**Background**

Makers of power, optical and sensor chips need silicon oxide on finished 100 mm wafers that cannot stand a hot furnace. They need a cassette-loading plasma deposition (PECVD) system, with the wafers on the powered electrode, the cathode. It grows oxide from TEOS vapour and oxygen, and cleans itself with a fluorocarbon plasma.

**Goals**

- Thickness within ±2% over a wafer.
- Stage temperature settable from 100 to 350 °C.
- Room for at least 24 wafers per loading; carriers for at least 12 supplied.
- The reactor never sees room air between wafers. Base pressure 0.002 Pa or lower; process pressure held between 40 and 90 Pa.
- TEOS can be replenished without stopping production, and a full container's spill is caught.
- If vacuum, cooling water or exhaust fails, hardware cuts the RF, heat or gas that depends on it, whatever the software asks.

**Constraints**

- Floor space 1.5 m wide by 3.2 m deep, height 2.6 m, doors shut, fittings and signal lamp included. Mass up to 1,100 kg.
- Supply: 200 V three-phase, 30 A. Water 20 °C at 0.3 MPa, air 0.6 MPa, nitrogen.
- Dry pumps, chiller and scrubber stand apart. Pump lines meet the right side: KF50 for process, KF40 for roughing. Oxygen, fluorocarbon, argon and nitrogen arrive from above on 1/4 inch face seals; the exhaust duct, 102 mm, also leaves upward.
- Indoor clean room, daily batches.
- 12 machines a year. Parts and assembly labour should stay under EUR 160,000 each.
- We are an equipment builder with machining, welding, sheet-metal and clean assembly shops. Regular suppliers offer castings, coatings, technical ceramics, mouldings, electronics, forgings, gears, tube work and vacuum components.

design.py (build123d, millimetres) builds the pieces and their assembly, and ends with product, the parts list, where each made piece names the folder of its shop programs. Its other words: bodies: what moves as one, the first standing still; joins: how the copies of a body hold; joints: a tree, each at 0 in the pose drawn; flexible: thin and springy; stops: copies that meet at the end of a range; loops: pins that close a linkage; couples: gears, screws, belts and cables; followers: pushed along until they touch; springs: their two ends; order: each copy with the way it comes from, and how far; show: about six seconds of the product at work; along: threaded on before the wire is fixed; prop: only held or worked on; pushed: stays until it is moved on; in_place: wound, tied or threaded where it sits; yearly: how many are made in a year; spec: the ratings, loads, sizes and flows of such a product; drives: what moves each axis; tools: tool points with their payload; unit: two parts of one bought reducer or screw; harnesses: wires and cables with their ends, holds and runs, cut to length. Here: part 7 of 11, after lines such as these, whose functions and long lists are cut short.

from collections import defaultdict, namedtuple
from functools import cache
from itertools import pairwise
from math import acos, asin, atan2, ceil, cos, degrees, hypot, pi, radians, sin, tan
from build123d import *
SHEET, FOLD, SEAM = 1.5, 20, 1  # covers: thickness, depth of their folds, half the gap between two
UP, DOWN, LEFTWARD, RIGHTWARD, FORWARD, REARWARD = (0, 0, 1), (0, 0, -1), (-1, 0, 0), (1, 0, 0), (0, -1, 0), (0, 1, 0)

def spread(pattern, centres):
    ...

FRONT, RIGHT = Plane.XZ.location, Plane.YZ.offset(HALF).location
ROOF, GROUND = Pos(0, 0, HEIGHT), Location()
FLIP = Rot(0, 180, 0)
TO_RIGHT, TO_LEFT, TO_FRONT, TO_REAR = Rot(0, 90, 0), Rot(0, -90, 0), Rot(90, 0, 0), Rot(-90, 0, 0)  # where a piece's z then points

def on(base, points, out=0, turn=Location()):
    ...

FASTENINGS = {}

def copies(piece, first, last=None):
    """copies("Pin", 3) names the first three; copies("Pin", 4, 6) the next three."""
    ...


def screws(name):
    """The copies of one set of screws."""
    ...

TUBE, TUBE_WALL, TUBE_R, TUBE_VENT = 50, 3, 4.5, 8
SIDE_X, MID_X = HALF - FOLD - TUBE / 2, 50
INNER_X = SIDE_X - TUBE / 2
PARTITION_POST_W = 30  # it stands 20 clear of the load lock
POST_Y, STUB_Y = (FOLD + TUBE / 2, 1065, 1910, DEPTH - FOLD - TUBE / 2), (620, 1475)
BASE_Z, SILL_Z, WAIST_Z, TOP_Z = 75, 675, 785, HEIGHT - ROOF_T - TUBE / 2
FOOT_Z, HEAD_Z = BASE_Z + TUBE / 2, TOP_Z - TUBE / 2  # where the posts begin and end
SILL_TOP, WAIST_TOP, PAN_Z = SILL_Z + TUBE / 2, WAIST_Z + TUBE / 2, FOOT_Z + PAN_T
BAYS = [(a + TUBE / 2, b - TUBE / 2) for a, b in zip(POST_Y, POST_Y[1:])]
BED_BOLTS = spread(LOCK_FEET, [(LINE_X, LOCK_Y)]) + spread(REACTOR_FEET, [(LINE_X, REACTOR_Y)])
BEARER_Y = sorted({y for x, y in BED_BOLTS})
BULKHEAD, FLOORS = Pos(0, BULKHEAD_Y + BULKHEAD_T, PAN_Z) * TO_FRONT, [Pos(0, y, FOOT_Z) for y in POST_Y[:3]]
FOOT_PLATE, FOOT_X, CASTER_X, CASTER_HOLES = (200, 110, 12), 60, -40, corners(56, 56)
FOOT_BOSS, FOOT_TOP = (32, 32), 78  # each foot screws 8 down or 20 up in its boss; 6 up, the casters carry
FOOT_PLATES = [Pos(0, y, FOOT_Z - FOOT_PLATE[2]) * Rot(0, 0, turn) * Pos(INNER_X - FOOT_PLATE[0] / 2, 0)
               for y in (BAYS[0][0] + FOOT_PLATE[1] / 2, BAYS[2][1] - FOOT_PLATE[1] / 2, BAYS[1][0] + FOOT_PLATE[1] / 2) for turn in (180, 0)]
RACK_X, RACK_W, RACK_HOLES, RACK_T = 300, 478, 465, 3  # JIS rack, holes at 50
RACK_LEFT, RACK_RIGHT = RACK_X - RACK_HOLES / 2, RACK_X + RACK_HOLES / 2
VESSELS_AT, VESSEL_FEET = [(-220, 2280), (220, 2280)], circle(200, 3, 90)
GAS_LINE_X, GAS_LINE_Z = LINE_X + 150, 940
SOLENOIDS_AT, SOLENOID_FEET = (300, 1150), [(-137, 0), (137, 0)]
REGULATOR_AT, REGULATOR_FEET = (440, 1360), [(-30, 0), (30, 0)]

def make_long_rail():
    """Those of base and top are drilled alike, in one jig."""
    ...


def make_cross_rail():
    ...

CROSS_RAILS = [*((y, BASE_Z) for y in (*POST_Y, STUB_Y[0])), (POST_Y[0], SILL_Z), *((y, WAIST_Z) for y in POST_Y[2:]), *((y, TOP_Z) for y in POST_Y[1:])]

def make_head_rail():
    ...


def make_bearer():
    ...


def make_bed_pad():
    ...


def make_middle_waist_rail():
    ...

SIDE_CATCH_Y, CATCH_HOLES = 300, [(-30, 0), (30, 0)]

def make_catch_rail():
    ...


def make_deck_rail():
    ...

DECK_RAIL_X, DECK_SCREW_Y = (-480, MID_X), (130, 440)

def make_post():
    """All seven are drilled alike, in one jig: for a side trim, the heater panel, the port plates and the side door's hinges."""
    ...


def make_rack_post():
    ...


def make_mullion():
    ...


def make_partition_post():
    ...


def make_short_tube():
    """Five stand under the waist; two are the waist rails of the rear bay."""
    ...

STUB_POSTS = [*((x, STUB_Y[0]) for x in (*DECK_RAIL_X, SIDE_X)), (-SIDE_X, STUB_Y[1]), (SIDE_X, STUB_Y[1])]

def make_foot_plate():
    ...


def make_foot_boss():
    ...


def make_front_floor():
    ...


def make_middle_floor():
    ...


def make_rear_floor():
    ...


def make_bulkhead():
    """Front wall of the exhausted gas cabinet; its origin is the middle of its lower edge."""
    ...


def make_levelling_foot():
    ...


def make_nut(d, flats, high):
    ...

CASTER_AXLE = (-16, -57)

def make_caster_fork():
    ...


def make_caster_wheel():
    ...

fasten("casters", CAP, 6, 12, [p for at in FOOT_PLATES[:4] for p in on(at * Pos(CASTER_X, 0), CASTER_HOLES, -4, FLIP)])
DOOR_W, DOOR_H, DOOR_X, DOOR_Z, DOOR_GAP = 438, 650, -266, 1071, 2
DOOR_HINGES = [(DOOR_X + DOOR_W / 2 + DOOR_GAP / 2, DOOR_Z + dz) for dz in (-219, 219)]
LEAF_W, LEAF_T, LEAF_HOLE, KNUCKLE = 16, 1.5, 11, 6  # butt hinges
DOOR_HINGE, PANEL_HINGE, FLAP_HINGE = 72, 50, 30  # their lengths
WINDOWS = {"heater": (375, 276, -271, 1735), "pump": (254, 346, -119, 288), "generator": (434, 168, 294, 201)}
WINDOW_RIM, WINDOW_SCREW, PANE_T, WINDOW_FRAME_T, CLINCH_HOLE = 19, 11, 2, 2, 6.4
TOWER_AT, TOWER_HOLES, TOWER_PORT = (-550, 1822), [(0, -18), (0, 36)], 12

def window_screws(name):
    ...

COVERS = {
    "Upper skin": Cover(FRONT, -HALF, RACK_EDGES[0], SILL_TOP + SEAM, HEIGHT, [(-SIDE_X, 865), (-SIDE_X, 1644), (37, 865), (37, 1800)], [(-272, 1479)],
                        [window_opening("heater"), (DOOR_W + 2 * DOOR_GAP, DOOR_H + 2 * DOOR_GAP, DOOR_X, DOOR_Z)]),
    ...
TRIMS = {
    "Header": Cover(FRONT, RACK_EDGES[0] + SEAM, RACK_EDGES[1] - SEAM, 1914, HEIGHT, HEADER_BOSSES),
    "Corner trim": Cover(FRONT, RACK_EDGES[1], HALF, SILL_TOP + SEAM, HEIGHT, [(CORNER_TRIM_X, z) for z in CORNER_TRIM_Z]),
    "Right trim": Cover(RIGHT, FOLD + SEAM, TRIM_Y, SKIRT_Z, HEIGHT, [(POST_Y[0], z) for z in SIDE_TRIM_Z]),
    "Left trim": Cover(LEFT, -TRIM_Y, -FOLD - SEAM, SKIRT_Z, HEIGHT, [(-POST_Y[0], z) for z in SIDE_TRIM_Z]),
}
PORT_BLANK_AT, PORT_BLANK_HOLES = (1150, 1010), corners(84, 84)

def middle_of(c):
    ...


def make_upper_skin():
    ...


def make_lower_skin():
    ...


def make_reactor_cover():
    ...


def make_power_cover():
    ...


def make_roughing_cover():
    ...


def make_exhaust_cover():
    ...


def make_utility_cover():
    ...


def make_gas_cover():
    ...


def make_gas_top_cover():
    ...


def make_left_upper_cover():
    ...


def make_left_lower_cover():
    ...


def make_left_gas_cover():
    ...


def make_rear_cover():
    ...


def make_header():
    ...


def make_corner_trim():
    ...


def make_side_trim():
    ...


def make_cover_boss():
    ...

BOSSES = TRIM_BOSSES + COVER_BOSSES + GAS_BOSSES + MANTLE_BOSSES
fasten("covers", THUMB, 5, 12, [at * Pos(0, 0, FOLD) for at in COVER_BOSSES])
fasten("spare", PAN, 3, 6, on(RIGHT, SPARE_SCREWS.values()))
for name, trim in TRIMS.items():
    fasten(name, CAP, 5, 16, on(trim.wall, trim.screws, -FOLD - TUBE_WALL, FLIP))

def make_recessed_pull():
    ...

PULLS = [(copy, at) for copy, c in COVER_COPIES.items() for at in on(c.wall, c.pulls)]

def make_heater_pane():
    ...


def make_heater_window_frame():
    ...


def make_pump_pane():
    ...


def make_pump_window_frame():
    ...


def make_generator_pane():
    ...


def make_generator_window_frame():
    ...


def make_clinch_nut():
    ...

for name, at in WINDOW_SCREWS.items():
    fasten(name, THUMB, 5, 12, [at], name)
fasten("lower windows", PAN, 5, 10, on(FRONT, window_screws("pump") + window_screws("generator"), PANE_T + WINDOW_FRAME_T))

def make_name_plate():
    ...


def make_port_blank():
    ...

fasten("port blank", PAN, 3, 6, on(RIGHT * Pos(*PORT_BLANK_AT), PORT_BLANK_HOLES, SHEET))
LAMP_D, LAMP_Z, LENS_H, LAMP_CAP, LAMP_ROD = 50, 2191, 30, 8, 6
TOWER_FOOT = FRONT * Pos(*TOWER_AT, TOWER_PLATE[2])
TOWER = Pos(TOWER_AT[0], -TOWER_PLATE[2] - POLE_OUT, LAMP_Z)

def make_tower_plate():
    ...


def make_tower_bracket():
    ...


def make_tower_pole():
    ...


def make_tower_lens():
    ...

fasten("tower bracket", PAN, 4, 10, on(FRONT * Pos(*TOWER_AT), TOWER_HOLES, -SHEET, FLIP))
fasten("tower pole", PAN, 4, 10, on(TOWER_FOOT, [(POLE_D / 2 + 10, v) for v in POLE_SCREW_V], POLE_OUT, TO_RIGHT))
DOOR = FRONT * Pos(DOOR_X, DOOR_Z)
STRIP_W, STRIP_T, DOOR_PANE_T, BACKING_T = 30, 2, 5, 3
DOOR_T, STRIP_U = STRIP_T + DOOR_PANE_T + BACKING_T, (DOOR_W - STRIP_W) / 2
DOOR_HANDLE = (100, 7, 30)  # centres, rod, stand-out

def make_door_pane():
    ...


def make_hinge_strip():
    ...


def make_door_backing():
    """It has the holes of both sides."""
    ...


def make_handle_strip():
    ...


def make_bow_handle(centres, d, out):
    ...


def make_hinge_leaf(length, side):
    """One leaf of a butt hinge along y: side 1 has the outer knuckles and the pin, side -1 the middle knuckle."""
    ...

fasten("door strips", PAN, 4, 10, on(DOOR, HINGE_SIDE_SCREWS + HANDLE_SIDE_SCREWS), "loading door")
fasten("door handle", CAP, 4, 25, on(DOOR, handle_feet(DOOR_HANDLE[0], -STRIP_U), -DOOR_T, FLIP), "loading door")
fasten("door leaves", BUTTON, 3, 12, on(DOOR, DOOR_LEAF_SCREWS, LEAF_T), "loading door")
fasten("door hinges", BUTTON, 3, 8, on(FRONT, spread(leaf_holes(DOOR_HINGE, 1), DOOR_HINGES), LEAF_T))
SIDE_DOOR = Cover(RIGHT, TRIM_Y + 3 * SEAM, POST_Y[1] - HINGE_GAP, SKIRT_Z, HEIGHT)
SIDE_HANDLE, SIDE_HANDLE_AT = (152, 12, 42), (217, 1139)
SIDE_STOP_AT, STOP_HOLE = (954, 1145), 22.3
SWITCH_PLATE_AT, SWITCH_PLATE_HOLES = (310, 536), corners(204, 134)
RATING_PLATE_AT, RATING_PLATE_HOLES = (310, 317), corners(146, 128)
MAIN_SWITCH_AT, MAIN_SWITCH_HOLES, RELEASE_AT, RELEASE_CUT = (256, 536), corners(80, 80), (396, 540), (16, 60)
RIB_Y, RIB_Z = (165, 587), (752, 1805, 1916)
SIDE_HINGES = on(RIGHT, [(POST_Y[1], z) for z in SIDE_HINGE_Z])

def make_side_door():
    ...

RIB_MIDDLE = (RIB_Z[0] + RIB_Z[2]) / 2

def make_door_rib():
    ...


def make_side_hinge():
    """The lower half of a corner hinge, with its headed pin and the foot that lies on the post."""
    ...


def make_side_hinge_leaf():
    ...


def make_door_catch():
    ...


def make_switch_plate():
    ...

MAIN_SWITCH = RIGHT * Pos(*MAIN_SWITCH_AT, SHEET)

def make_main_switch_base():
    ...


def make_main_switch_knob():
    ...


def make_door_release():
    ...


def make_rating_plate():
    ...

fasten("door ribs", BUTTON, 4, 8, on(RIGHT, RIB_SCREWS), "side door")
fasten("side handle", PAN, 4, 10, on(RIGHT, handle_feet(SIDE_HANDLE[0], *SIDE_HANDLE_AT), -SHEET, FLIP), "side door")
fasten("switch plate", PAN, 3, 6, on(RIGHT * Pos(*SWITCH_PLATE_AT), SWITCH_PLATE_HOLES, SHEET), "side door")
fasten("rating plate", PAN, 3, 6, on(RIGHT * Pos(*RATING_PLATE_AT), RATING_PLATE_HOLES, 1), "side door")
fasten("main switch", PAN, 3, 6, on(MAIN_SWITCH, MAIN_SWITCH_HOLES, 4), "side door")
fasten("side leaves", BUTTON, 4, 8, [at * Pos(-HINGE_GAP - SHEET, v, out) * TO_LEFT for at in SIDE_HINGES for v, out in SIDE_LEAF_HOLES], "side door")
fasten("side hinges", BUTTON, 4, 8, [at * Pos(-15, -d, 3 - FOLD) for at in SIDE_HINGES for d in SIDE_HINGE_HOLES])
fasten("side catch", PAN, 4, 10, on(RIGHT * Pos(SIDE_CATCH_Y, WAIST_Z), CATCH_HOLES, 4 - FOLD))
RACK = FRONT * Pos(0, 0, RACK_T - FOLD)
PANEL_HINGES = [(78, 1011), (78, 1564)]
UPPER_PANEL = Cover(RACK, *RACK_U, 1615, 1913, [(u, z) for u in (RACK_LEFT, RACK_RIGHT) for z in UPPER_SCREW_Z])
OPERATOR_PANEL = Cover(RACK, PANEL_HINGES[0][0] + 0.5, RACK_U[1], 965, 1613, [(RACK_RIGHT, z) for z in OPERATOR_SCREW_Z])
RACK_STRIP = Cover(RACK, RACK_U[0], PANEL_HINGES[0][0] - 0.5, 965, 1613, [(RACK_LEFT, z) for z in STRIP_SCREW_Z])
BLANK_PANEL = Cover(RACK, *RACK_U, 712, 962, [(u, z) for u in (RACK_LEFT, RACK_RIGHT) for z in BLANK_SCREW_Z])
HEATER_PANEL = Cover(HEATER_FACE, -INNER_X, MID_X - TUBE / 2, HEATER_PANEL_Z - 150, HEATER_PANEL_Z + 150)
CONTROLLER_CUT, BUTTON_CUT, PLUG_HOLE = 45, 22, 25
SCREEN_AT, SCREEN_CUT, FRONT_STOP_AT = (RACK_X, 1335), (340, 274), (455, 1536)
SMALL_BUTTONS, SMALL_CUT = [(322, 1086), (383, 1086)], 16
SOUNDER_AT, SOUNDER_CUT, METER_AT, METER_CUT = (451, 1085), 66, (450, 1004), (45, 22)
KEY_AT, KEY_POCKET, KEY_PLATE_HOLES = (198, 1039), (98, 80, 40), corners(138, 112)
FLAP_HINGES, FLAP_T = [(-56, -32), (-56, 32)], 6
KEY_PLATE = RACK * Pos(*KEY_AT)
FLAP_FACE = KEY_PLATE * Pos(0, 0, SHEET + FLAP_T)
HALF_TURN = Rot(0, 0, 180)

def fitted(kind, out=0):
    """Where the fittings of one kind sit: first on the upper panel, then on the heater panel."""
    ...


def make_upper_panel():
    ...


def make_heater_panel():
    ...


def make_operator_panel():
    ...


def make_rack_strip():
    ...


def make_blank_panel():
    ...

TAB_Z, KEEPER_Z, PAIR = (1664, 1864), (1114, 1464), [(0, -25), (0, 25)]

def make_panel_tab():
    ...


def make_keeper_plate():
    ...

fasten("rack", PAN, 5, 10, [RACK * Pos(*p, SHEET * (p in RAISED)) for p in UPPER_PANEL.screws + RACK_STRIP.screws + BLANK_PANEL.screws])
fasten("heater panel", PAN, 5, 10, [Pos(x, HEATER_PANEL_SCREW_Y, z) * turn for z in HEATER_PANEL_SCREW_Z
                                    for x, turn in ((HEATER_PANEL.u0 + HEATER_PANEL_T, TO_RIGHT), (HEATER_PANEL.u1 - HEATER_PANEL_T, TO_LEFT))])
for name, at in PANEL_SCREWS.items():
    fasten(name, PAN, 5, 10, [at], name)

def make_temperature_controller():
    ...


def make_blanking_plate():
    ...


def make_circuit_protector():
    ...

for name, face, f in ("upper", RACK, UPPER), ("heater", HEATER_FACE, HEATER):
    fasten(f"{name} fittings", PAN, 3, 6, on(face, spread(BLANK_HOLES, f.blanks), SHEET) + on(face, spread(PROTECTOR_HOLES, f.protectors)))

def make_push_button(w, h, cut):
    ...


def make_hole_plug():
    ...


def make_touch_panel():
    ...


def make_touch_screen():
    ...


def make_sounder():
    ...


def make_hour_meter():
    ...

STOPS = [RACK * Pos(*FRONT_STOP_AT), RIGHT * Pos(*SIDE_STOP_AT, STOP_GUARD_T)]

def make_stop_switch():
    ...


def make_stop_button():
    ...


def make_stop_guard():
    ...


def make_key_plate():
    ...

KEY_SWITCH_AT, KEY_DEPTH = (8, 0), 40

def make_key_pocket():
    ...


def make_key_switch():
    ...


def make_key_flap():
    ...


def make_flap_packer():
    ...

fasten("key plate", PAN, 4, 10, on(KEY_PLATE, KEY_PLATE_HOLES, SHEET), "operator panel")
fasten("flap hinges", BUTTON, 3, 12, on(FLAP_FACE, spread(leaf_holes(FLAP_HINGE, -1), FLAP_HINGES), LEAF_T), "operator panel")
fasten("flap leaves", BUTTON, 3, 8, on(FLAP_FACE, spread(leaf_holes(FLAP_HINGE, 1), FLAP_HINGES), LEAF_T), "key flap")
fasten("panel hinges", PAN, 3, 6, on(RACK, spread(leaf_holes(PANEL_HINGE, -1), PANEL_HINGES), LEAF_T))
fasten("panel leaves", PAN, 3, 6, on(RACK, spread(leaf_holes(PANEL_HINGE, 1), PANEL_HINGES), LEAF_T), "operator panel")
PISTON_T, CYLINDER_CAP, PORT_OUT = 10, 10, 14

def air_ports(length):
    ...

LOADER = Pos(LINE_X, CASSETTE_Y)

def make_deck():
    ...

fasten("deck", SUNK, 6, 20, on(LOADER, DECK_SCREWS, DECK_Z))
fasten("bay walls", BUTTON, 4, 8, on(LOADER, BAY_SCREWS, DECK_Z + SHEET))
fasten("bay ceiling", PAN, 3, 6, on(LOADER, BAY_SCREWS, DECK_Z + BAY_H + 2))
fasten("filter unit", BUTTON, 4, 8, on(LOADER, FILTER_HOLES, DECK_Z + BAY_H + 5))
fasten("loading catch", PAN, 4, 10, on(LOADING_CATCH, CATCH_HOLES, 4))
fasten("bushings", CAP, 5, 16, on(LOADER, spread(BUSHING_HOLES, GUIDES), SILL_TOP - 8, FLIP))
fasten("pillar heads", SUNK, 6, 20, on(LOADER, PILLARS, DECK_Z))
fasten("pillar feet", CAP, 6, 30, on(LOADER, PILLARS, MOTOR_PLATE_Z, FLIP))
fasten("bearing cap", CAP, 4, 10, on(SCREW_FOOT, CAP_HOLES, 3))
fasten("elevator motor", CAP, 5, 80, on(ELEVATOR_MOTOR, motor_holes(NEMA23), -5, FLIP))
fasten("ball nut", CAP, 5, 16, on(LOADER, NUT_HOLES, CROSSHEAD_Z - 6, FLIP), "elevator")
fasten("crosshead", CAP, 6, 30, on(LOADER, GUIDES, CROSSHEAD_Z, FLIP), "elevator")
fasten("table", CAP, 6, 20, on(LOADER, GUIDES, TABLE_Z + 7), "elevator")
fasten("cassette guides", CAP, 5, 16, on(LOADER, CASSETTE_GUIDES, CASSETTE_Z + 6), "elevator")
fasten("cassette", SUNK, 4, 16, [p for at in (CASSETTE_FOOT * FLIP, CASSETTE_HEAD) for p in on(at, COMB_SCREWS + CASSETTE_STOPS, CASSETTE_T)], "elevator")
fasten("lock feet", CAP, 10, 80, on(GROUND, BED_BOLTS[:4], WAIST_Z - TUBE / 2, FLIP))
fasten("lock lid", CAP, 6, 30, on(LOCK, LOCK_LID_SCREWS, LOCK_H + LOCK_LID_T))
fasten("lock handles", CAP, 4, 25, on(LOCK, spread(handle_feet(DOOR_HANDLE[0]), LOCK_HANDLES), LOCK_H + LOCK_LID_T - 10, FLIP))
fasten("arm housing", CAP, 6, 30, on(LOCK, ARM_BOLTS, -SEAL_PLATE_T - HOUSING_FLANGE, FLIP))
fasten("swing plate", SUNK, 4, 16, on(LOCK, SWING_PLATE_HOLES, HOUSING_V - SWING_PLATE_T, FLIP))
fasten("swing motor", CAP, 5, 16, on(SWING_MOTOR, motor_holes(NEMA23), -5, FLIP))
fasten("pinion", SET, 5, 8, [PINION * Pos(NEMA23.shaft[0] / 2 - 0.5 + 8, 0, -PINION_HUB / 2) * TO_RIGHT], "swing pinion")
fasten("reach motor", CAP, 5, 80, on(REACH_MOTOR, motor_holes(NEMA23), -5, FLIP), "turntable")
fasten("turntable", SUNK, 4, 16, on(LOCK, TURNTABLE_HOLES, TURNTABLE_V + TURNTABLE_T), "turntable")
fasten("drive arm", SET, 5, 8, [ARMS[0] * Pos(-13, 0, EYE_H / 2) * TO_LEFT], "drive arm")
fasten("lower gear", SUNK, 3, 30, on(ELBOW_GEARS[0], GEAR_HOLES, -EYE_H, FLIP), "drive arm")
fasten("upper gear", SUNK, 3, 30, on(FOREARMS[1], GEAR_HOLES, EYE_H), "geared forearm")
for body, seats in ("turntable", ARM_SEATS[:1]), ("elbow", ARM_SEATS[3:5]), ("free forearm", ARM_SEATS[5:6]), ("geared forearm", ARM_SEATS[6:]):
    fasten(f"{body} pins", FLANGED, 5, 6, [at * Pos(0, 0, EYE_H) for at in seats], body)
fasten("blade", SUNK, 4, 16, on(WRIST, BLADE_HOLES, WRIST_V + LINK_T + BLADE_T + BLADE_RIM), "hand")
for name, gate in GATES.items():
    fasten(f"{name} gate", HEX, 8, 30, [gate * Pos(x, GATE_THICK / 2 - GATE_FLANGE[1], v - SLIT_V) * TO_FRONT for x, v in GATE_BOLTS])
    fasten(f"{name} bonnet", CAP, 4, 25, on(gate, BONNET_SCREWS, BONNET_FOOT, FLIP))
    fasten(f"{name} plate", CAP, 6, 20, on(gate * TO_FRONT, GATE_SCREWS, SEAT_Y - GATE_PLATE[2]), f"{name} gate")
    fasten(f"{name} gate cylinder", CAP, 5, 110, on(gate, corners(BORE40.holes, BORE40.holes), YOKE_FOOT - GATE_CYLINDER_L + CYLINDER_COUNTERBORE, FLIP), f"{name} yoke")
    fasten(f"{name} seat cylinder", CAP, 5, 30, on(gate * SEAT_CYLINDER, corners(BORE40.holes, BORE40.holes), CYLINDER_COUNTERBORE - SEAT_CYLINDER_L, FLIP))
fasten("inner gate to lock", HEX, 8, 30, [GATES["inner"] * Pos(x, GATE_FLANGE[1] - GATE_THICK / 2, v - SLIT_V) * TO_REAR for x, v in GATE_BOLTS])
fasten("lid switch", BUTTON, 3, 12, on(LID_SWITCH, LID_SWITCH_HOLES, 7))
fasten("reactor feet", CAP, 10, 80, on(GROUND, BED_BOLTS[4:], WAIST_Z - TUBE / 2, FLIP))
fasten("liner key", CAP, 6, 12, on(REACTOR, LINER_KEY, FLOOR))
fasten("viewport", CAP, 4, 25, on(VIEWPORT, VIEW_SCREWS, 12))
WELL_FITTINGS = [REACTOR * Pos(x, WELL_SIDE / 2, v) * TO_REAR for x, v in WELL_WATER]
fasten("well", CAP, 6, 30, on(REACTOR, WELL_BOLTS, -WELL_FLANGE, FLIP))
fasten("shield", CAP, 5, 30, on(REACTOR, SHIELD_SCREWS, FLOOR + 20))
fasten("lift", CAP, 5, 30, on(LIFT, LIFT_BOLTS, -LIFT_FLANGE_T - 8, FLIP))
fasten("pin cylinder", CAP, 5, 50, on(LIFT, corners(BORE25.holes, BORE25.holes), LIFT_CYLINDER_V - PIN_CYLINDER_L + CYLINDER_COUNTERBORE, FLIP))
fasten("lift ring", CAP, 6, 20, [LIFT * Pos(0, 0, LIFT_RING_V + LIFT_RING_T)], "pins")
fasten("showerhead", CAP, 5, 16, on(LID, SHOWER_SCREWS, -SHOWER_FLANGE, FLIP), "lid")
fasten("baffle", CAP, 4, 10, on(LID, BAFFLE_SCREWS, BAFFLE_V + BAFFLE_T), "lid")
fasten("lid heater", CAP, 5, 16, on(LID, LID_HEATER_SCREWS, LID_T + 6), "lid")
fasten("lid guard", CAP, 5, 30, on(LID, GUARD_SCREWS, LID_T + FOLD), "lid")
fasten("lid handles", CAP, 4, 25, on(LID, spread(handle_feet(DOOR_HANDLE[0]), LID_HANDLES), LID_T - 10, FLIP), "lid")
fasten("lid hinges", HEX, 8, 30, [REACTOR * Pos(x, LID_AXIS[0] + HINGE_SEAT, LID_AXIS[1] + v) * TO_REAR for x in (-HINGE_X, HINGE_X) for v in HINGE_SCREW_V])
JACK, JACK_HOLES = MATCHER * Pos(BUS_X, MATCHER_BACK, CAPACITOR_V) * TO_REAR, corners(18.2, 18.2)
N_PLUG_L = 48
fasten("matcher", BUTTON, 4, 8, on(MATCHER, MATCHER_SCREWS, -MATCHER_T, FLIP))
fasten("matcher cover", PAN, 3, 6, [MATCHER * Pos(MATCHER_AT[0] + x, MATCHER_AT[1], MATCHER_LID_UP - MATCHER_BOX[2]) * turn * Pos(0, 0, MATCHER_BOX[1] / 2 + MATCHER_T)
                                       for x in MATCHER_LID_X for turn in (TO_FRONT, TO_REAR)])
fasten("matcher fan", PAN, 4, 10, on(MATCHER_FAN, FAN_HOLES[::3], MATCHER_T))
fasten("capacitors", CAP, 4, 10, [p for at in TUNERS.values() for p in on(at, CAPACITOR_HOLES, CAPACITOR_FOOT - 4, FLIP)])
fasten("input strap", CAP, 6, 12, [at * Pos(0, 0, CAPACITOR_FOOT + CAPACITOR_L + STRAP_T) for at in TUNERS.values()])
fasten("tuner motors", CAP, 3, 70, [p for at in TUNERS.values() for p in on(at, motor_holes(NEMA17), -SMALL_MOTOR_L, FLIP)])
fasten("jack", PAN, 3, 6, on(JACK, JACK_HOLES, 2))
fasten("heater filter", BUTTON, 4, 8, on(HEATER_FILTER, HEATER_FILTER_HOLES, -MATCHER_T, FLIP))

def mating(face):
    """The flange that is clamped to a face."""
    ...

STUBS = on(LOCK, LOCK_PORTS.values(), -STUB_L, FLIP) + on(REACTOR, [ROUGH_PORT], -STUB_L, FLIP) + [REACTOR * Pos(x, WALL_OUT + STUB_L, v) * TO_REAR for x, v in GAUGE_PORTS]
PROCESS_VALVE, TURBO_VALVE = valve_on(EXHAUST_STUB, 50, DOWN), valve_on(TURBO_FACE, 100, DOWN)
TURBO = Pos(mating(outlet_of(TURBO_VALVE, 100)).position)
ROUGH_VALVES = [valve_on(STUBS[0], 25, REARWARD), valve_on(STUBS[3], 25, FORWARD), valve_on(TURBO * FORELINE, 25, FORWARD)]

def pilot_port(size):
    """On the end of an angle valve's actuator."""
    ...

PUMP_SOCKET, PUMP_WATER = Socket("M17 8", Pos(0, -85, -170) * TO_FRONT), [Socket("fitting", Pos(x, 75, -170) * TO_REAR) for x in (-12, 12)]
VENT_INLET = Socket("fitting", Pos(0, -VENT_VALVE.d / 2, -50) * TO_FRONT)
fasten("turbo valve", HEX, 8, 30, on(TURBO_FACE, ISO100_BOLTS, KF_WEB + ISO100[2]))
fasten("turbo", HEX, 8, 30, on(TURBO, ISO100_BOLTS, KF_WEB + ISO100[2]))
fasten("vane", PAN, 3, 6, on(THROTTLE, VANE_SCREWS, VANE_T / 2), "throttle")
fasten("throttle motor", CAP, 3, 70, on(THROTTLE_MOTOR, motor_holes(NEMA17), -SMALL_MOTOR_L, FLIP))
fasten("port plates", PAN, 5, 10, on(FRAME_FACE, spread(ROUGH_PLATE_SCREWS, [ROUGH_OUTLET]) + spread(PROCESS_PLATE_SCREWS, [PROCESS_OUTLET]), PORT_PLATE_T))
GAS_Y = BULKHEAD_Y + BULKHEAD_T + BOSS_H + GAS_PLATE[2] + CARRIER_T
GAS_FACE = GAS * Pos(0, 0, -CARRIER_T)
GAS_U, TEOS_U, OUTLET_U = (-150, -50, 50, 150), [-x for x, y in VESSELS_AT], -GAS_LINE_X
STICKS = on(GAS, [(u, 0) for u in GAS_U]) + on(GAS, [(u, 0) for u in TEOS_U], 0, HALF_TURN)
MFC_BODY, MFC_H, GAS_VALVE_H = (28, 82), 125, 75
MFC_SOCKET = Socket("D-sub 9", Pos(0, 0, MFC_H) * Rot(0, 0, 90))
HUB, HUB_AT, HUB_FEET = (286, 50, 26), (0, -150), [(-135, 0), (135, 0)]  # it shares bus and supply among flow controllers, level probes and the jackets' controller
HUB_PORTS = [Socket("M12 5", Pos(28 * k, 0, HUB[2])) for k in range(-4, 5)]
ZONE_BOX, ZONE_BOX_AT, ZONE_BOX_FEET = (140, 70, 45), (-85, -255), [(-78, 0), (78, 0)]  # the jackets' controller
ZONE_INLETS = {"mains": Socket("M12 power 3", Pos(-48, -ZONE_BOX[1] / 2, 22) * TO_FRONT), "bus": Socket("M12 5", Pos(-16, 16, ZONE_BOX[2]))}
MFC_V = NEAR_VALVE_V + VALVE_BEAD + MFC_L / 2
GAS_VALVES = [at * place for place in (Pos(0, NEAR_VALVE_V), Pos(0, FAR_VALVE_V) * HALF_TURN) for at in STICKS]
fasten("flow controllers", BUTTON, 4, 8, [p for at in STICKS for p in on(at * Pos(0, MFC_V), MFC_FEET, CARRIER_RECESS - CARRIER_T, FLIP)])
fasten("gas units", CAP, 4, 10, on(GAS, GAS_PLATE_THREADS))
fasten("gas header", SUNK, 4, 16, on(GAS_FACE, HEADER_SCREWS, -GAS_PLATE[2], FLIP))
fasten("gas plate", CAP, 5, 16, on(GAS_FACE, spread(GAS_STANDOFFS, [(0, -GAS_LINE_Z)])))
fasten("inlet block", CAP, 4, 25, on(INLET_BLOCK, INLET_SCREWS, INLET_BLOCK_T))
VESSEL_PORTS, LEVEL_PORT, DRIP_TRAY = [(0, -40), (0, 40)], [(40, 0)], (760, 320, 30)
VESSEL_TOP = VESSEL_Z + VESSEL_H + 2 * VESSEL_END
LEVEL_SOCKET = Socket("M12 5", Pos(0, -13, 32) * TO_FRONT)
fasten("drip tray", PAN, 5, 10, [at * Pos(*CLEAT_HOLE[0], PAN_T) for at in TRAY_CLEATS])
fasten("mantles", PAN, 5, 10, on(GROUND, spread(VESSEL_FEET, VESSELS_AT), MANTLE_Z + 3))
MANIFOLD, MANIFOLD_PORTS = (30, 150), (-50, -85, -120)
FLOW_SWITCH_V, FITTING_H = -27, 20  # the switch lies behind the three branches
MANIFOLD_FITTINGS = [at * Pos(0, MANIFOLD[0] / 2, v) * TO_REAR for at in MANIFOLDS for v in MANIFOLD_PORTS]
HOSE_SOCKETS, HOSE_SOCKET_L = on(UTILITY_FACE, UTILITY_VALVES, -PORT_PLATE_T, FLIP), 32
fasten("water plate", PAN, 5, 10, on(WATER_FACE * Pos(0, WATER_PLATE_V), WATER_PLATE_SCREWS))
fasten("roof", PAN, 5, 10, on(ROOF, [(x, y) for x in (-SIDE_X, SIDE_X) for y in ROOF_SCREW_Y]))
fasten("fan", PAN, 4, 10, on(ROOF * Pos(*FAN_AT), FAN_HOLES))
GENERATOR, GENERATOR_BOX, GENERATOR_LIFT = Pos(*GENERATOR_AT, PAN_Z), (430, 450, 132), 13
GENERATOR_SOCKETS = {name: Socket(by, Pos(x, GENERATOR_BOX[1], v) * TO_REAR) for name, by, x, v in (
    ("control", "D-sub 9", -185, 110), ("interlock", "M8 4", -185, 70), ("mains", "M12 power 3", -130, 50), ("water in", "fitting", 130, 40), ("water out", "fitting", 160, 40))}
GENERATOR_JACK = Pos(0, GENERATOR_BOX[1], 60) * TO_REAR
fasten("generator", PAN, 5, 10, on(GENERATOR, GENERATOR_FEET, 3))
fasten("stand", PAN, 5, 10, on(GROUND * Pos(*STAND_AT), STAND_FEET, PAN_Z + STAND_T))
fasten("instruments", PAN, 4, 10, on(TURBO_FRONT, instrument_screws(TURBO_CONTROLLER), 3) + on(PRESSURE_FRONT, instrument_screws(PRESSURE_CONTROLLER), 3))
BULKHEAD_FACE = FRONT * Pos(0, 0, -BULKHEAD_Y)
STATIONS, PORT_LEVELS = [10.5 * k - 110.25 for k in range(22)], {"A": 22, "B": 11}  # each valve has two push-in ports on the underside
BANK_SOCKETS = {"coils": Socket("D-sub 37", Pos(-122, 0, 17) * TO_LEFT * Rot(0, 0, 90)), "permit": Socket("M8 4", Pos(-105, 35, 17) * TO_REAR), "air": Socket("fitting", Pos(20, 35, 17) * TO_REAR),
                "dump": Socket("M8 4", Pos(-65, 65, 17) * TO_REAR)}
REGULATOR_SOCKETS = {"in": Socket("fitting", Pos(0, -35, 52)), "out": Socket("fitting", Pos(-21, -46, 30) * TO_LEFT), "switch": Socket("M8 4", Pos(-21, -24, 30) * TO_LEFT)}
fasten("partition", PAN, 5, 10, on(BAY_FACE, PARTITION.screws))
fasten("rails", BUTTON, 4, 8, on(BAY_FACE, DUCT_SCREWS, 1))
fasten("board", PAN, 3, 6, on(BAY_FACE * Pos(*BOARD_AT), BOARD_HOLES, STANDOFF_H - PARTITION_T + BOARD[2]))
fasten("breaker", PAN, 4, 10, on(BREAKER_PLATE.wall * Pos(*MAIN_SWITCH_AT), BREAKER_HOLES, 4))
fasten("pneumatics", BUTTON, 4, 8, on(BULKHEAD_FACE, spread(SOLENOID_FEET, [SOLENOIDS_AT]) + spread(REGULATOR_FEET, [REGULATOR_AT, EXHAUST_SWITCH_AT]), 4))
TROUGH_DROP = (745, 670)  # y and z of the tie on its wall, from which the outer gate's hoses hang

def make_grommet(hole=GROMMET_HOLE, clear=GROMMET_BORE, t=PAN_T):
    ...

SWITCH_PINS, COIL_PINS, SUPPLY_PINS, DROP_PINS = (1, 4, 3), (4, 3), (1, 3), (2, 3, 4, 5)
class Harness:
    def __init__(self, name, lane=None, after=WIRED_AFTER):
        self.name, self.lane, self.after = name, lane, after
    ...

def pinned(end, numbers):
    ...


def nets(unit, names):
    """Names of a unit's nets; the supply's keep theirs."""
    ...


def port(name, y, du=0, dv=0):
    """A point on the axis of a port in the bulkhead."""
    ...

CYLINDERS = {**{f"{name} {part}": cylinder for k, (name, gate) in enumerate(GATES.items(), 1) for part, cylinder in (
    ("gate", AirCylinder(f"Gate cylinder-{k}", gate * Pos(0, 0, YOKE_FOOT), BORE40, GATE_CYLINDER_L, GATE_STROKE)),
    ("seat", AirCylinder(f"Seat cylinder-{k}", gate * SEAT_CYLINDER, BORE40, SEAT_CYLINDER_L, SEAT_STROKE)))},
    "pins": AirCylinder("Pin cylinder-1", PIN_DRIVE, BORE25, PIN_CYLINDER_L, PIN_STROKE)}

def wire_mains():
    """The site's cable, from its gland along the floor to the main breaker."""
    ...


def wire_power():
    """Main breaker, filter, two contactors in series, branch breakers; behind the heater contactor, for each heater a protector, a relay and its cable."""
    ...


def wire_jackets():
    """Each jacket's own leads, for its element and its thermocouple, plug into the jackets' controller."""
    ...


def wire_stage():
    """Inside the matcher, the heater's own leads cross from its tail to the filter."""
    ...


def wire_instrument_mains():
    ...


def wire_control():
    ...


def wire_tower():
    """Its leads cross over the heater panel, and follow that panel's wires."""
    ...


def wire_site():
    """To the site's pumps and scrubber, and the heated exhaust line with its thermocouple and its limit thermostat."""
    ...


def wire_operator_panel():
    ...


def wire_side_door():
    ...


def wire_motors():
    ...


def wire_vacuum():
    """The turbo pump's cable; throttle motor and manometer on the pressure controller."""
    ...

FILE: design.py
def wire_rf():
    h = Harness("RF")
    ends = [h.end(name, copy, "N", at * Pos(0, 0, N_PLUG_L), drawn=f"RF plug-{k}", amps=10)
            for k, (name, copy, at) in enumerate((("matcher", "RF jack-1", JACK), ("generator", "RF generator-1", GENERATOR * GENERATOR_JACK)), 1)]
    h.cables.append({"kind": "RG393 coax, 50 ohm", "d": 10, "from": ends[1], "to": ends[0]})
    h.run(ends[1], *h.ties("Front floor-1", REARWARD, (250, 850, 107)), *h.ties("Middle floor-1", REARWARD, (100, 1250, 107), (-50, 1680, 107)), (-150, 1900, 107),
          *h.ties("Bulkhead-1", UP, (-173, 1930, 400)), (-173, 1930, 607), ends[0], radius=120)


def wire_gas_panel():
    """Ready-made drops from the hub to the flow controllers, the level probes and the jackets' controller."""
    units = [(f"{'Gas' if k < 4 else 'Vapour'} flow controller-{k % 4 + 1}", at * Pos(0, MFC_V), MFC_SOCKET, 0.2 if k < 4 else 1.25) for k, at in enumerate(STICKS)]
    units += [(f"Level sensor-{k}", at, LEVEL_SOCKET, 0.05) for k, at in enumerate(on(GROUND, spread(LEVEL_PORT, VESSELS_AT), VESSEL_TOP), 1)]
    units += [("Jacket controller-1", GAS_FACE * Pos(*ZONE_BOX_AT), ZONE_INLETS["bus"], 0.05)]
    for (copy, at, socket, amps), number in zip(units, (3, 4, 5, 6, 8, 0, 7, 1, 2)):
        h = Harness(copy.replace("-", " "))
        ends = h.plug("hub", "Gas hub-1", GAS_FACE * Pos(*HUB_AT), HUB_PORTS[number]), h.plug("unit", copy, at, socket)
        pins = [pinned(end, DROP_PINS) if h.ends[end]["by"] == "M12 5" else end for end in ends]
        h.cable("0.25 screened twisted-pair cable", *pins, nets("gas bus", "+24V GND A B"), [amps, amps, 0.05, 0.05])
        h.run(ends[0], *([(a.X, 2180, a.Z) for a, out in h.anchors.values()] if socket is not LEVEL_SOCKET else []), ends[1])


# ---------------------------------------------------------------- Air, nitrogen and water
def stations(h, ports):
    """Ports of the solenoid bank, as "3A"."""
    return h.terminals("bank", "Solenoid bank-1", "fitting", {p: BULKHEAD_FACE * Pos(*SOLENOIDS_AT) * Pos(STATIONS[int(p[:-1]) - 1], -35, PORT_LEVELS[p[-1]]) * TO_FRONT for p in ports})


def pipe_air():
    regulator, (air, nitrogen) = BULKHEAD_FACE * Pos(*REGULATOR_AT), (at * Pos(0, 0, HOSE_SOCKET_L) for at in HOSE_SOCKETS)
    h = Harness("Air supply")
    ends = h.end("valve", "Hose socket-1", "fitting", air), h.plug("regulator", "Air regulator-1", regulator, REGULATOR_SOCKETS["in"])
    h.hose("air", *ends)
    h.run(ends[0], (440, 2378, 235), (440, 2250, 300), (400, 1950, 330), *h.ties("Bulkhead-1", UP, (400, 1940, 450), (390, 1940, 850)), (390, 1975, 910), port("pilots", 1975, 7, -7),
          port("pilots", 1890, 7, -7), *h.ties("Bulkhead-1", UP, (480, 1932, 1120)), (440, 1820, 1240), (440, 1820, 1325), ends[1])
    h = Harness("Regulated air")
    ends = h.plug("regulator", "Air regulator-1", regulator, REGULATOR_SOCKETS["out"]), h.plug("bank", "Solenoid bank-1", BULKHEAD_FACE * Pos(*SOLENOIDS_AT), BANK_SOCKETS["air"])
    h.hose("regulated air", *ends)
    h.run(ends[0], (320, 1912, 1314), ends[1])

    # Stations 1 to 5 work the cylinders, 6 to 10 the vacuum valves; the vent's nitrogen goes with them.
    h = Harness("Air")
    valves = {"lock roughing": ("Roughing valve-1", ROUGH_VALVES[0], 25), "reactor roughing": ("Roughing valve-2", ROUGH_VALVES[1], 25), "foreline": ("Roughing valve-3", ROUGH_VALVES[2], 25),
              "process": ("Process valve-1", PROCESS_VALVE, 50), "high vacuum": ("Turbo valve-1", TURBO_VALVE, 100)}
    served = {f"{k}{p}": (h.end(f"{name} {p}", c.copy, "fitting", c.at * Pos(c.size.side / 2 + PORT_OUT, *at) * TO_RIGHT), 6 if "gate" in name else 4)
              for k, (name, c) in enumerate(CYLINDERS.items(), 1) for p, at in zip(PORT_LEVELS, air_ports(c.length))}
    served |= {f"{k}A": (h.plug(name, copy, at, pilot_port(size)), 4) for k, (name, (copy, at, size)) in enumerate(valves.items(), len(CYLINDERS) + 1)}
    bank = stations(h, served)
    for station, (end, d) in served.items():
        h.hose(end, f"{bank}.{station}", end, d)
    h.hose("nitrogen", h.end("nitrogen", "Hose socket-2", "fitting", nitrogen), h.plug("vent", "Vent valve-1", mating(STUBS[2]), VENT_INLET), colour="white")
    wall, = h.ties("Bulkhead-1", UP, (235, 1924, 950))
    right, = h.ties("Bearer-4", RIGHTWARD, (300, 1665, 816.5))
    rear, pins, middle, front = h.ties("Cable trough-1", REARWARD, (39, 1740, 657.5), (39, 1620, 657.5), (39, 1220, 657), (39, 850, 654.5))
    h.run(bank, wall, (235, 1915, 860), (200, 1850, 820), (41, 1850, 660), rear)
    h.lay(rear, pins, middle, front)
    h.run(wall, (235, 1915, 860), (235, 1665, 830), right)
    for end, x, y, z in ("process", 350, 1580, 900), ("high vacuum", 390, 1400, 912), ("foreline", 410, 1400, 691):
        h.run(right, (x, 1660, 822), (x, 1610, 822 if z < 800 else 860), (x, y, z), end, radius=40)
    clip, = h.clips("Bearer-4", RIGHTWARD, (-350, 1650, 756))
    h.run(pins, (41, 1570, 665), (0, 1570, 715), (-35, 1630, 735), *h.clips("Bearer-4", RIGHTWARD, (-140, 1650, 756)), clip, radius=35)
    h.fan(clip, "pins A", "pins B")
    drops = h.ties("Roughing riser-1", UP, (-75, 1144.5, 620)) + h.ties("Cable trough-1", UP, (-31.5, *TROUGH_DROP))
    for hold, drop, name, valve in zip((middle, front), drops, ("inner", "outer"), ("reactor roughing", "lock roughing")):
        (x, y, _), at = h.anchors[drop][0], h.anchors[f"{name} seat A"][0]
        h.run(hold, (38, y + 20, 660), (25, y, 740), (x, y, 740), drop, radius=50)
        h.fan(drop, f"{name} gate A", f"{name} gate B", valve)
        fork, = h.forks(RIGHTWARD, (-245, at.Y + 55, 535))
        h.run(drop, (x, y + 25, 560), (-190, at.Y + 55, 535), fork, radius=40)
        for end in f"{name} seat A", f"{name} seat B":
            h.run(fork, (-330, at.Y + 55, 535), (-330, h.anchors[end][0].Y, at.Z), end, radius=40)
    h.run(front, (41, 690, 660), (0, 690, 740), (-80, 630, 757), *h.clips("Bearer-1", RIGHTWARD, (-150, 630, 757), (-350, 630, 757)), "vent")
    h.run("nitrogen", (450, 2378, 150), (450, 2250, 240), (380, 1960, 380), *h.ties("Bulkhead-1", RIGHTWARD, (280, 1940, 400), (140, 1940, 520)), (70, 1985, 540),
          port("signals", 1985, 9), port("signals", 1870, 9), (41, 1820, 660), rear)

    # Stations 11 to 22 work the gas valves.
    h = Harness("Gas pilots")
    ports = [f"{k}A" for k in range(len(CYLINDERS) + len(valves) + 1, len(STATIONS) + 1)]
    bank, level = stations(h, ports), GAS_LINE_Z + MFC_V - MFC_BODY[1] / 2
    # The hoses are clipped under the cold flow controllers, clear of the header's jacket.
    holds = h.forks(RIGHTWARD, (260, GAS_Y + 60, level - 8)) + [h.clips(f"Gas flow controller-{k}", RIGHTWARD, (-u, GAS_Y + 60, level - 8.8 + 0.9 * k))[0] for k, u in enumerate(GAS_U, 1)]
    h.run(bank, (360, 1913, 1040), (377, 1880, 1010), port("pilots", 1880, -3, 3), port("pilots", GAS_Y + 60, -3, 3), *holds, radius=45)
    for k, (station, at) in enumerate(zip(ports, GAS_VALVES), 1):
        end = h.end(f"valve {k}", f"Gas valve-{k}", "fitting", at * Pos(0, 0, GAS_VALVE_H))
        x, y, z = h.anchors[end][0]
        h.hose(end, f"{bank}.{station}", end, 4)
        hold = min(holds, key=lambda name: abs(h.anchors[name][0].X - x))
        h.run(hold, (x - 45, GAS_Y + 66, level - 8), (x - 45, y + 40, z), (x, y + 40, z), end, radius=30)

def pipe_water():
    """Three branches of 2 l/min between the manifolds: stem well, turbo pump and generator."""
    def branch(h, k, name, ends):
        for flow, colour, n, end in zip(("supply", "return"), ("blue", "red"), (k, k + len(MANIFOLD_PORTS)), ends):
            h.hose(f"{name} {flow}", h.end(f"{name} {flow}", f"Hose fitting-{n}", "fitting", MANIFOLD_FITTINGS[n - 1] * Pos(0, 0, FITTING_H)), end, colour=colour)
        return ends

    h = Harness("Reactor water")
    well = branch(h, 1, "well", [h.end(f"well {k}", f"Hose fitting-{k}", "fitting", at * Pos(0, 0, FITTING_H)) for k, at in enumerate(WELL_FITTINGS, len(MANIFOLD_FITTINGS) + 1)])
    pump = branch(h, 2, "pump", [h.plug(f"pump {k}", "Turbo pump-1", TURBO, socket) for k, socket in enumerate(PUMP_WATER, 1)])
    post, bearer = h.clips("Short tube-5", UP, (512.5, 1480, 330), (512.5, 1480, 470)), h.ties("Bearer-4", RIGHTWARD, (270, 1634, 772), (-160, 1634, 772))
    h.fan(post[0], "well supply", "well return", "pump supply", "pump return")
    h.run(*post, (512, 1480, 560), (380, 1560, 620), (370, 1630, 772), *bearer)
    for end in well:
        h.run(bearer[1], (h.anchors[end][0].X, 1625, 765), end, radius=40)
    for end in pump:
        x, y, z = h.anchors[end][0]
        h.run(post[1], (512, 1480, 540), (x, 1510, 540), (x, 1525, z), end, radius=40)
    h = Harness("Generator water")
    ends = branch(h, 3, "generator", [h.plug(name, "RF generator-1", GENERATOR, GENERATOR_SOCKETS[name]) for name in ("water in", "water out")])
    floor = h.ties("Middle floor-1", REARWARD, (445, 1550, 108), (445, 1220, 108)) + h.ties("Front floor-1", REARWARD, (445, 720, 108))
    h.fan(floor[0], "generator supply", "generator return")
    h.run(*floor)
    h.fan(floor[-1], *ends)


for lay_out in (wire_mains, wire_power, wire_jackets, wire_instrument_mains, wire_control, wire_tower, wire_site, wire_operator_panel, wire_side_door, wire_motors, wire_vacuum, wire_rf, wire_gas_panel,
                pipe_air, pipe_water, wire_stage):
    lay_out()


def with_screws(bodies):
    """Adds to each moving body the screws that ride on it."""
    return {"frame": [], **{body: names + [c for name, f in FASTENINGS.items() if f.body == body for c in screws(name)] for body, names in bodies.items()}}


if __name__ == "__main__":
    assembly = Compound(children=[
        *[Pos(x, FOLD, z) * make_long_rail() for z in (BASE_Z, TOP_Z) for x in (-SIDE_X, SIDE_X)],  # Long rail
        *[Pos(-INNER_X, y, z) * make_cross_rail() for y, z in CROSS_RAILS],  # Cross rail
        Pos(-INNER_X, POST_Y[0], TOP_Z) * make_head_rail(),  # Head rail-1
        *[Pos(-INNER_X, y, WAIST_Z) * make_bearer() for y in BEARER_Y],  # Bearer
        *[at * make_bed_pad() for at in on(GROUND, BED_BOLTS, WAIST_TOP)],  # Bed pad
        *[Pos(x, BAYS[0][0], WAIST_Z) * make_catch_rail() for x in (SIDE_X, -SIDE_X)],  # Catch rail
        *[Pos(x, BAYS[1][0], WAIST_Z) * make_middle_waist_rail() for x in (-SIDE_X, SIDE_X)],  # Middle waist rail
        *[Pos(x, BAYS[0][0], SILL_Z) * make_deck_rail() for x in DECK_RAIL_X],  # Deck rail
        *[at * make_post() for at in on(GROUND, [*((-SIDE_X, y) for y in POST_Y), *((SIDE_X, y) for y in POST_Y[1:])], FOOT_Z)],  # Post
        Pos(SIDE_X, POST_Y[0], FOOT_Z) * make_rack_post(),  # Rack post-1
        Pos(MID_X, POST_Y[0], SILL_TOP) * make_mullion(),  # Mullion-1
        Pos(MID_X + (TUBE - PARTITION_POST_W) / 2, POST_Y[1], WAIST_TOP) * make_partition_post(),  # Partition post-1
        *[at * make_short_tube() for at in on(GROUND, STUB_POSTS, FOOT_Z) + on(GROUND, [(x, BAYS[2][0]) for x in (-SIDE_X, SIDE_X)], WAIST_Z, TO_REAR)],  # Short tube
        *[at * make_foot_plate() for at in FOOT_PLATES],  # Foot plate
        *[at * Pos(FOOT_X, 0, -FOOT_BOSS[1]) * make_foot_boss() for at in FOOT_PLATES],  # Foot boss
        FLOORS[0] * make_front_floor(),  # Front floor-1
        FLOORS[1] * make_middle_floor(),  # Middle floor-1
        FLOORS[2] * make_rear_floor(),  # Rear floor-1
        BULKHEAD * make_bulkhead(),  # Bulkhead-1
        *[at * Pos(FOOT_X, 0, FOOT_PLATE[2] - FOOT_Z) * make_levelling_foot() for at in FOOT_PLATES],  # Levelling foot
        *[at * Pos(FOOT_X, 0, -FOOT_BOSS[1] - 8) * make_nut(16, 24, 8) for at in FOOT_PLATES],  # Foot nut
        *[at * Pos(CASTER_X, 0) * make_caster_fork() for at in FOOT_PLATES[:4]],  # Caster fork
        *[at * Pos(CASTER_X + CASTER_AXLE[0], 0, CASTER_AXLE[1]) * make_caster_wheel() for at in FOOT_PLATES[:4]],  # Caster wheel
        middle_of(COVERS["Upper skin"]) * make_upper_skin(),  # Upper skin-1
        middle_of(COVERS["Lower skin"]) * make_lower_skin(),  # Lower skin-1
        middle_of(COVERS["Reactor cover"]) * make_reactor_cover(),  # Reactor cover-1
        middle_of(COVERS["Power cover"]) * make_power_cover(),  # Power cover-1
        middle_of(COVERS["Roughing cover"]) * make_roughing_cover(),  # Roughing cover-1
        middle_of(COVERS["Exhaust cover"]) * make_exhaust_cover(),  # Exhaust cover-1
        middle_of(COVERS["Utility cover"]) * make_utility_cover(),  # Utility cover-1
        middle_of(COVERS["Gas cover"]) * make_gas_cover(),  # Gas cover-1
        middle_of(COVERS["Gas top cover"]) * make_gas_top_cover(),  # Gas top cover-1
        *[middle_of(COVERS[copy]) * make_left_upper_cover() for copy in copies("Left upper cover", 2)],  # Left upper cover
        *[middle_of(COVERS[copy]) * make_left_lower_cover() for copy in copies("Left lower cover", 2)],  # Left lower cover
        *[middle_of(COVERS[copy]) * make_left_gas_cover() for copy in copies("Left gas cover", 2)],  # Left gas cover
        *[middle_of(COVERS[copy]) * make_rear_cover() for copy in copies("Rear cover", 2)],  # Rear cover
        middle_of(TRIMS["Header"]) * make_header(),  # Header-1
        middle_of(TRIMS["Corner trim"]) * make_corner_trim(),  # Corner trim-1
        *[middle_of(TRIMS[name]) * make_side_trim() for name in ("Right trim", "Left trim")],  # Side trim
        *[at * make_cover_boss() for at in BOSSES],  # Cover boss
        *[at * make_recessed_pull() for cover, at in PULLS],  # Recessed pull
        FRONT * Pos(*WINDOWS["heater"][2:]) * make_heater_pane(),  # Heater pane-1
        FRONT * Pos(*WINDOWS["heater"][2:], PANE_T) * make_heater_window_frame(),  # Heater window frame-1
        FRONT * Pos(*WINDOWS["pump"][2:]) * make_pump_pane(),  # Pump pane-1
        FRONT * Pos(*WINDOWS["pump"][2:], PANE_T) * make_pump_window_frame(),  # Pump window frame-1
        FRONT * Pos(*WINDOWS["generator"][2:]) * make_generator_pane(),  # Generator pane-1
        FRONT * Pos(*WINDOWS["generator"][2:], PANE_T) * make_generator_window_frame(),  # Generator window frame-1
        *[at * make_clinch_nut() for at in on(FRONT, [p for name in WINDOWS for p in window_screws(name)], -SHEET, FLIP)],  # Clinch nut
        FRONT * Pos(431, 1931) * make_name_plate(),  # Name plate-1
        RIGHT * Pos(*PORT_BLANK_AT) * make_port_blank(),  # Port blank-1
        TOWER_FOOT * make_tower_plate(),  # Tower plate-1
        TOWER_FOOT * make_tower_bracket(),  # Tower bracket-1
        FRONT * Pos(*TOWER_AT) * make_grommet(TOWER_PORT, TOWER_PORT - 5, SHEET),  # Tower grommet-1
        TOWER * make_tower_pole(),  # Tower pole-1
        TOWER * make_tower_lens(),  # Green lens-1
        TOWER * Pos(0, 0, LENS_H) * make_tower_lens(),  # Amber lens-1
        TOWER * Pos(0, 0, 2 * LENS_H) * make_tower_lens(),  # Red lens-1
        DOOR * Pos(0, 0, -STRIP_T - DOOR_PANE_T) * make_door_pane(),  # Door pane-1
        DOOR * Pos(STRIP_U, 0, -STRIP_T) * make_hinge_strip(),  # Hinge strip-1
        DOOR * Pos(-STRIP_U, 0, -STRIP_T) * make_handle_strip(),  # Handle strip-1
        DOOR * Pos(STRIP_U, 0, -DOOR_T) * make_door_backing(),  # Door backing-1
        DOOR * Pos(STRIP_U + STRIP_W + DOOR_GAP, 0, -SHEET - BACKING_T) * HALF_TURN * make_door_backing(),  # Door backing-2
        DOOR * Pos(-STRIP_U, 0, -DOOR_T) * make_door_backing(),  # Door backing-3
        DOOR * Pos(-STRIP_U, 0) * make_bow_handle(*DOOR_HANDLE),  # Door handle-1
        *[at * make_hinge_leaf(DOOR_HINGE, 1) for at in on(FRONT, DOOR_HINGES)],  # Door hinge
        *[at * make_hinge_leaf(DOOR_HINGE, -1) for at in on(FRONT, DOOR_HINGES)],  # Door hinge leaf
        middle_of(SIDE_DOOR) * make_side_door(),  # Side door-1
        *[at * make_door_rib() for at in on(RIGHT, [(y, RIB_MIDDLE) for y in RIB_Y], -SHEET)],  # Door rib
        RIGHT * Pos(*SIDE_HANDLE_AT) * make_bow_handle(*SIDE_HANDLE),  # Side handle-1
        *[at * make_side_hinge() for at in SIDE_HINGES],  # Side hinge
        *[at * make_side_hinge_leaf() for at in SIDE_HINGES],  # Side hinge leaf
        RIGHT * Pos(SIDE_CATCH_Y, WAIST_Z, -FOLD) * make_door_catch(),  # Side door catch-1
        RIGHT * Pos(*SWITCH_PLATE_AT) * make_switch_plate(),  # Switch plate-1
        MAIN_SWITCH * make_main_switch_base(),  # Main switch base-1
        MAIN_SWITCH * make_main_switch_knob(),  # Main switch knob-1
        RIGHT * Pos(*RELEASE_AT, SHEET) * make_door_release(),  # Door release-1
        RIGHT * Pos(*RATING_PLATE_AT) * make_rating_plate(),  # Rating plate-1
        middle_of(UPPER_PANEL) * make_upper_panel(),  # Upper panel-1
        middle_of(HEATER_PANEL) * make_heater_panel(),  # Heater panel-1
        middle_of(OPERATOR_PANEL) * make_operator_panel(),  # Operator panel-1
        middle_of(RACK_STRIP) * make_rack_strip(),  # Rack strip-1
        middle_of(BLANK_PANEL) * make_blank_panel(),  # Blank panel-1
        *[at * make_panel_tab() for at in on(RACK, [(RACK_LEFT + 3, z) for z in TAB_Z], 0, FLIP)],  # Panel tab
        *[at * make_keeper_plate() for at in on(RACK, [(RACK_LEFT, z) for z in KEEPER_Z])],  # Keeper plate
        *[at * make_temperature_controller() for at in fitted("controllers")],  # Temperature controller
        *[at * make_blanking_plate() for at in fitted("blanks")],  # Blanking plate
        *[at * make_circuit_protector() for at in fitted("protectors", -RACK_T)],  # Circuit protector
        *[at * make_push_button(30, 30, BUTTON_CUT) for at in fitted("green")],  # Green button
        *[at * make_push_button(30, 30, BUTTON_CUT) for at in fitted("red")],  # Red button
        *[at * make_push_button(30, 30, BUTTON_CUT) for at in fitted("white")],  # White button
        RACK * Pos(*SMALL_BUTTONS[0]) * make_push_button(24, 20, SMALL_CUT),  # On button-1
        RACK * Pos(*SMALL_BUTTONS[1]) * make_push_button(24, 20, SMALL_CUT),  # Off button-1
        *[at * make_hole_plug() for at in fitted("plugs")],  # Hole plug
        RACK * Pos(*SCREEN_AT) * make_touch_panel(),  # Touch panel-1
        RACK * Pos(*SCREEN_AT, 5) * make_touch_screen(),  # Touch screen-1
        RACK * Pos(*SOUNDER_AT) * make_sounder(),  # Sounder-1
        RACK * Pos(*METER_AT) * make_hour_meter(),  # Hour meter-1
        *[at * make_stop_switch() for at in STOPS],  # Stop switch
        *[at * make_stop_button() for at in STOPS],  # Stop button
        *[at * Pos(0, 0, -5) * make_nut(22, 28, 5) for at in (*(at * Pos(0, 0, -RACK_T) for at in STOPS), KEY_PLATE * Pos(*KEY_SWITCH_AT, -KEY_POCKET[2]))],  # Stop nut
        RIGHT * Pos(*SIDE_STOP_AT) * make_stop_guard(),  # Stop guard-1
        KEY_PLATE * make_key_plate(),  # Key plate-1
        KEY_PLATE * Pos(0, 0, -KEY_POCKET[2]) * FLIP * make_key_pocket(),  # Key pocket-1
        KEY_PLATE * Pos(*KEY_SWITCH_AT, SHEET - KEY_POCKET[2]) * make_key_switch(),  # Key switch-1
        FLAP_FACE * make_key_flap(),  # Key flap-1
        FLAP_FACE * Pos(FLAP_HINGES[0][0] - LEAF_HOLE, 0) * make_flap_packer(),  # Flap packer-1
        *[at * make_hinge_leaf(FLAP_HINGE, 1) for at in on(FLAP_FACE, FLAP_HINGES, 0, HALF_TURN)],  # Flap hinge
        *[at * make_hinge_leaf(FLAP_HINGE, -1) for at in on(FLAP_FACE, FLAP_HINGES, 0, HALF_TURN)],  # Flap hinge leaf
        *[at * make_hinge_leaf(PANEL_HINGE, 1) for at in on(RACK, PANEL_HINGES, 0, HALF_TURN)],  # Panel hinge
        *[at * make_hinge_leaf(PANEL_HINGE, -1) for at in on(RACK, PANEL_HINGES, 0, HALF_TURN)],  # Panel hinge leaf
        LOADER * Pos(0, 0, SILL_TOP) * make_deck(),  # Deck-1
